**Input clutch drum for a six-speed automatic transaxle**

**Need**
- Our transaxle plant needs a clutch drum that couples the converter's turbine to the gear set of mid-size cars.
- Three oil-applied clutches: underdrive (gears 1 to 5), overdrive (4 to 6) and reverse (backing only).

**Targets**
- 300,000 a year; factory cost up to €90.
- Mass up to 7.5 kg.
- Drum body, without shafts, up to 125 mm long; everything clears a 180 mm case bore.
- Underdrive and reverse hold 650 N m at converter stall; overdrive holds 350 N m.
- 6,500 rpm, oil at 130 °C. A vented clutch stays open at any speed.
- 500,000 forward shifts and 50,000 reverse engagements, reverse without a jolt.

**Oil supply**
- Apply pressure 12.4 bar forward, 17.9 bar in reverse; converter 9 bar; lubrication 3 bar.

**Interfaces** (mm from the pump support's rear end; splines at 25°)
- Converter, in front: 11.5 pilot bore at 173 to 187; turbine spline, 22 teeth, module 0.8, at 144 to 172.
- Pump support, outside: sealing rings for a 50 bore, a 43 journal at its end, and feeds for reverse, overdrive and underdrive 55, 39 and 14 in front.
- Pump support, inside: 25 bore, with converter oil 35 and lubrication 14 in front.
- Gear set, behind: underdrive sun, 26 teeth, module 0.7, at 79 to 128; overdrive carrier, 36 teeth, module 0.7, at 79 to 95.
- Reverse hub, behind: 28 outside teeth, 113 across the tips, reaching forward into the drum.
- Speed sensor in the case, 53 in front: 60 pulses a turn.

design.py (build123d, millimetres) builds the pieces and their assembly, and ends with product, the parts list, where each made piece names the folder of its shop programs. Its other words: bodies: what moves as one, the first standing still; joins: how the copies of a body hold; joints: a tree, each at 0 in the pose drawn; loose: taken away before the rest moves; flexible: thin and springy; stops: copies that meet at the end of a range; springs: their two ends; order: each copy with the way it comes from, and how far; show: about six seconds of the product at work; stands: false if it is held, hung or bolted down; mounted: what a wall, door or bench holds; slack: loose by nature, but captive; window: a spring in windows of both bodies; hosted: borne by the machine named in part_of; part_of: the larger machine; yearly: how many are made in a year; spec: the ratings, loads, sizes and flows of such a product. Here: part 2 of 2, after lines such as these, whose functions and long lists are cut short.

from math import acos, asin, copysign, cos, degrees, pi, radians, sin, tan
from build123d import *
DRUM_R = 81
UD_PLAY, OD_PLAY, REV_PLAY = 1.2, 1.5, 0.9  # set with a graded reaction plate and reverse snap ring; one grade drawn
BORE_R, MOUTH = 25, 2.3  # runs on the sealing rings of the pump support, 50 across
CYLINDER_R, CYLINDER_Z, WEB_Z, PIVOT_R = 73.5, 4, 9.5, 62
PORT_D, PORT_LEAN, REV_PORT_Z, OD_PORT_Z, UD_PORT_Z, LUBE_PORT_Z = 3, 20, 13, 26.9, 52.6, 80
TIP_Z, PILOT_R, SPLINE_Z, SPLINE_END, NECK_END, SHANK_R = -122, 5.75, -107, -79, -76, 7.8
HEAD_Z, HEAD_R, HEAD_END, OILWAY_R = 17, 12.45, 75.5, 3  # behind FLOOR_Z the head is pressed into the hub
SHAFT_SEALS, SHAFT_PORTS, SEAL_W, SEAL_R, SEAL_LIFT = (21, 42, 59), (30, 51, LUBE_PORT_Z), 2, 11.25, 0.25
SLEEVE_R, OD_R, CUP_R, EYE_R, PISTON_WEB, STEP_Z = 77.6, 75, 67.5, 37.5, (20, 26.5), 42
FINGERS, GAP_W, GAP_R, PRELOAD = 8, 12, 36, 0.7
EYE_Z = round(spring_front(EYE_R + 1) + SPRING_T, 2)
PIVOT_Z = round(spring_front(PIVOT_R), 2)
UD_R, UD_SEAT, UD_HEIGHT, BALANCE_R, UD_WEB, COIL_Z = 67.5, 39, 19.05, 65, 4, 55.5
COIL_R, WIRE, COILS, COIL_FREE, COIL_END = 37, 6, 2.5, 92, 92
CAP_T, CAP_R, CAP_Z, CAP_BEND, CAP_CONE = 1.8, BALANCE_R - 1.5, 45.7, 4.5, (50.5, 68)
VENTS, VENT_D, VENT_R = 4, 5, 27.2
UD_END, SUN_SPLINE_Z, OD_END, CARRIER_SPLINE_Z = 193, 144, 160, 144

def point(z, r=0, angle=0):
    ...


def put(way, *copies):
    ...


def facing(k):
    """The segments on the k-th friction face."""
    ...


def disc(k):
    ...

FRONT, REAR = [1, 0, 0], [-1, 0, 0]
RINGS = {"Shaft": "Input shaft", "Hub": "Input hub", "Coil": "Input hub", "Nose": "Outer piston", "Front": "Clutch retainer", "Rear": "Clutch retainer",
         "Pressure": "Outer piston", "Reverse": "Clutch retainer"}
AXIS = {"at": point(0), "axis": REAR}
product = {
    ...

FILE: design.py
    "bodies": {
        "pump side": ["Pump race-1"],
        "drum": ["Input hub-1", "Input shaft-1", "Clutch retainer-1", "Disc spring-1", "Coil spring-1", "Spring retainer-1", "Balance lip-1",
                 *[f"Separator-{k}" for k in range(2, 7)], "OD separator-1", "Reaction plate-1", "Reverse plate-1",
                 "Hub bush-1", "Pilot bush-1", "Front bearing-1", "Rear bearing-1", "Expander plug-1",
                 *[f"{ring} snap ring-1" for ring in ("Shaft", "Hub", "Coil", "Front", "Rear", "Reverse")],
                 "Hub O-ring-1", "Hub O-ring-2", "OD O-ring-1", "Post O-ring-1", "UD O-ring-1", *[f"Sealing ring-{k}" for k in (1, 2, 3)]],
        "outer piston": ["Outer piston-1", "Pressure plate-1", "Nose snap ring-1", "Waved snap ring-1", "Pressure snap ring-1", "Reverse O-ring-1", "Eye O-ring-1"],
        "UD piston": ["UD piston-1"],
        "first UD separator": ["Separator-1"],
        "UD output": ["UD shaft-1", "UD hub-1", "Thrust washer-1", *[copy for k in (1, 2, 3, 4) for copy in disc(k)]],
        "OD output": ["OD shaft-1", "OD hub-1", "OD bush-1", "OD bush-2", "Thrust plate-1", *disc(5)],
        "rear washer": ["Rear washer-1"],
        "last OD disc": disc(6),
        "reverse disc 1": disc(7),
        "reverse disc 2": disc(8),
        "reverse disc 3": disc(9),
    },

    "joins": [
        ["Input shaft-1", "Input hub-1", "press"], ["Hub bush-1", "Input hub-1", "press"], ["Pilot bush-1", "Input shaft-1", "press"],
        ["Expander plug-1", "Input shaft-1", "press"],  # it drops in loose, and its ball spreads it
        ["OD bush-1", "OD shaft-1", "press"], ["OD bush-2", "OD shaft-1", "press"],
        ["UD hub-1", "UD shaft-1", "weld"], ["OD hub-1", "OD shaft-1", "weld"],  # laser welds; the UD pair is welded soft, with preheat, and hardened as one
        ["Balance lip-1", "Spring retainer-1", "overmould"],
        ["Waved snap ring-1", "Outer piston-1", "snap"],
        *[[f"{ring} snap ring-1", f"{piece}-1", "snap"] for ring, piece in RINGS.items()],
        *[[lining, disc(k)[0], "glue"] for k in range(1, 10) for lining in disc(k)[1:]],
    ],
    "joints": [
        {"name": "input", "type": "hinge", "on": "pump side", "moves": "drum", **AXIS, "hosted": True},
        {"name": "UD apply", "type": "slide", "on": "drum", "moves": "UD piston", **AXIS, "range": [0, UD_PLAY]},
        {"name": "UD separator float", "type": "slide", "on": "drum", "moves": "first UD separator", **AXIS, "range": [-UD_PLAY, 0]},
        # the strokes end where a pack is touched; in reverse the waved ring then flattens 0.7 more
        {"name": "OD or reverse apply", "type": "slide", "on": "drum", "moves": "outer piston", **AXIS, "range": [-OD_PLAY, REV_PLAY]},
        # both outputs can be drawn out rearward until the gear set holds them in
        {"name": "UD slip", "type": "hinge", "on": "drum", "moves": "UD output", **AXIS},
        {"name": "OD slip", "type": "hinge", "on": "drum", "moves": "OD output", **AXIS},
        {"name": "OD disc float", "type": "slide", "on": "OD output", "moves": "last OD disc", **AXIS, "range": [0, OD_PLAY]},
        {"name": "washer off", "type": "slide", "on": "OD output", "moves": "rear washer", **AXIS, "range": [0, 100], "loose": True},
        # the reverse discs lie loose in the retainer until the neighbouring gear set's hub enters them
        *[{"name": f"reverse slip {k}", "type": "hinge", "on": "drum", "moves": f"reverse disc {k}", **AXIS, "slack": True} for k in (1, 2, 3)],
    ],
    "stops": [
        {"joint": "UD apply", "at": 0, "between": ["UD piston-1", "Clutch retainer-1"]},
        {"joint": "UD apply", "at": UD_PLAY, "between": ["UD piston-1", "Separator-1"]},
        {"joint": "UD separator float", "at": -UD_PLAY, "between": ["Separator-1", "UD piston-1"]},
        {"joint": "OD or reverse apply", "at": -OD_PLAY, "between": ["Pressure plate-1", facing(12)[0]]},
        {"joint": "OD or reverse apply", "at": REV_PLAY, "between": ["Pressure plate-1", facing(13)[0]]},
    ],
    "springs": [
        {"copy": "Coil spring-1", "from": ["UD piston", point(COIL_Z)], "to": ["drum", point(COIL_END)]},
        {"copy": "Disc spring-1", "from": ["drum", point(PIVOT_Z, PIVOT_R, 180 / FINGERS)],
         "to": ["outer piston", point(EYE_Z, EYE_R + 1, 180 / FINGERS)], "window": True},
    ],
    "order": [
        *put(REAR, "Input hub-1"), *put(FRONT, "Hub bush-1"), *put(REAR, "Hub O-ring-1", "Hub O-ring-2", "Post O-ring-1"),
        {"group": "shaft", "steps": put(REAR, "Input shaft-1", "Expander plug-1", "Pilot bush-1") + put(FRONT, *[f"Sealing ring-{k}" for k in (3, 2, 1)])},
        *put(FRONT, "@shaft"), *put(REAR, "Shaft snap ring-1"), {"put": ["Pump race-1", "Front bearing-1"], "from": FRONT, "travel": 230},
        {"group": "piston", "steps": put(FRONT, "Outer piston-1", "Eye O-ring-1", "Reverse O-ring-1", "Disc spring-1", "Nose snap ring-1")},
        {"group": "retainer", "steps": put(FRONT, "Clutch retainer-1", "OD O-ring-1") + put(REAR, "UD O-ring-1")},
        {"group": "cap", "steps": put(FRONT, "Spring retainer-1", "Balance lip-1")},
        *[{"group": f"disc {k}", "steps": put(FRONT, disc(k)[0]) + [{"put": facing(2 * k - 1), "from": FRONT, "travel": 10}, {"put": facing(2 * k), "from": REAR, "travel": 10}]}
          for k in range(1, 10)],
        {"group": "UD output", "steps": put(REAR, "UD shaft-1", "UD hub-1")},
        {"group": "OD output", "steps": put(FRONT, "OD shaft-1", "OD hub-1", "OD bush-2", "OD bush-1")},
        *put(REAR, "@piston", "@retainer", "Hub snap ring-1", "UD piston-1", "Coil spring-1", "@cap", "Coil snap ring-1",
             "Separator-1", "@disc 1", "Separator-2", "@disc 2", "Separator-3", "@disc 3", "Separator-4", "Front snap ring-1", "@disc 4",
             "Reaction plate-1", "Rear snap ring-1", "Rear bearing-1", "@UD output", "Thrust washer-1", "Thrust plate-1", "@OD output",
             "@disc 5", "OD separator-1", "@disc 6",
             "Waved snap ring-1", "Pressure plate-1", "Pressure snap ring-1",
             "@disc 7", "Separator-5", "@disc 8", "Separator-6", "@disc 9", "Reverse plate-1", "Reverse snap ring-1", "Rear washer-1"),
    ],
    "spec": {
        "size": [UD_END - TIP_Z, 2 * DRUM_R, 2 * DRUM_R],
        "loads": [{"in": "Input hub-1", "bar": 17.9}, {"in": "Clutch retainer-1", "bar": 12.4}, {"joint": "input", "newton_metres": 650}],  # the converter at stall
        "flows": [{"of": "oil", "bar": 9, "in": point(SHAFT_PORTS[0], HEAD_R - 1), "out": point(TIP_Z + 1), "bore": 2.5},  # to the converter
                  {"of": "oil", "bar": 3, "in": point(SHAFT_PORTS[1], HEAD_R - 1), "out": point(UD_END - 1), "bore": 1.5},  # to the gear set
                  {"of": "oil", "bar": 3, "in": point(SHAFT_PORTS[1], HEAD_R - 1), "out": point(COIL_END + CAP_T + 1, VENT_R + 1.5), "bore": 1.5},  # to the discs
                  {"of": "oil", "bar": 12.4, "in": point(UD_PORT_Z - 1, BORE_R + 1), "out": point(UD_SEAT - 0.5, UD_R - 10), "bore": 0.8},  # UD apply
                  {"of": "oil", "bar": 12.4, "in": point(OD_PORT_Z, BORE_R + 1), "out": point(PISTON_WEB[1] + 1.5, OD_R - 10), "bore": 2},  # OD apply
                  {"of": "oil", "bar": 17.9, "in": point(REV_PORT_Z - 2.5, BORE_R + 2), "out": point(PISTON_WEB[0] - 2, CUP_R - 10), "bore": 2}],  # reverse apply
    },
    "show": [
        {"move": {"input": 180, "UD slip": -180, "OD slip": -180, "reverse slip 1": -180, "reverse slip 2": -180, "reverse slip 3": -180}, "seconds": 1.2, "steady": True},
        {"move": {"UD apply": UD_PLAY}, "seconds": 0.3},
        {"move": {"input": 360, "OD slip": -360, "reverse slip 1": -360, "reverse slip 2": -360, "reverse slip 3": -360}, "seconds": 1.2, "steady": True},
        {"move": {"OD or reverse apply": -OD_PLAY}, "seconds": 0.4},
        {"move": {"input": 540, "reverse slip 1": -540, "reverse slip 2": -540, "reverse slip 3": -540}, "seconds": 1.2, "steady": True},
        {"move": {"UD apply": 0, "OD or reverse apply": REV_PLAY}, "seconds": 0.5},
        {"move": {"input": 720, "UD slip": -360, "OD slip": -540}, "seconds": 1.2, "steady": True},
    ],
}
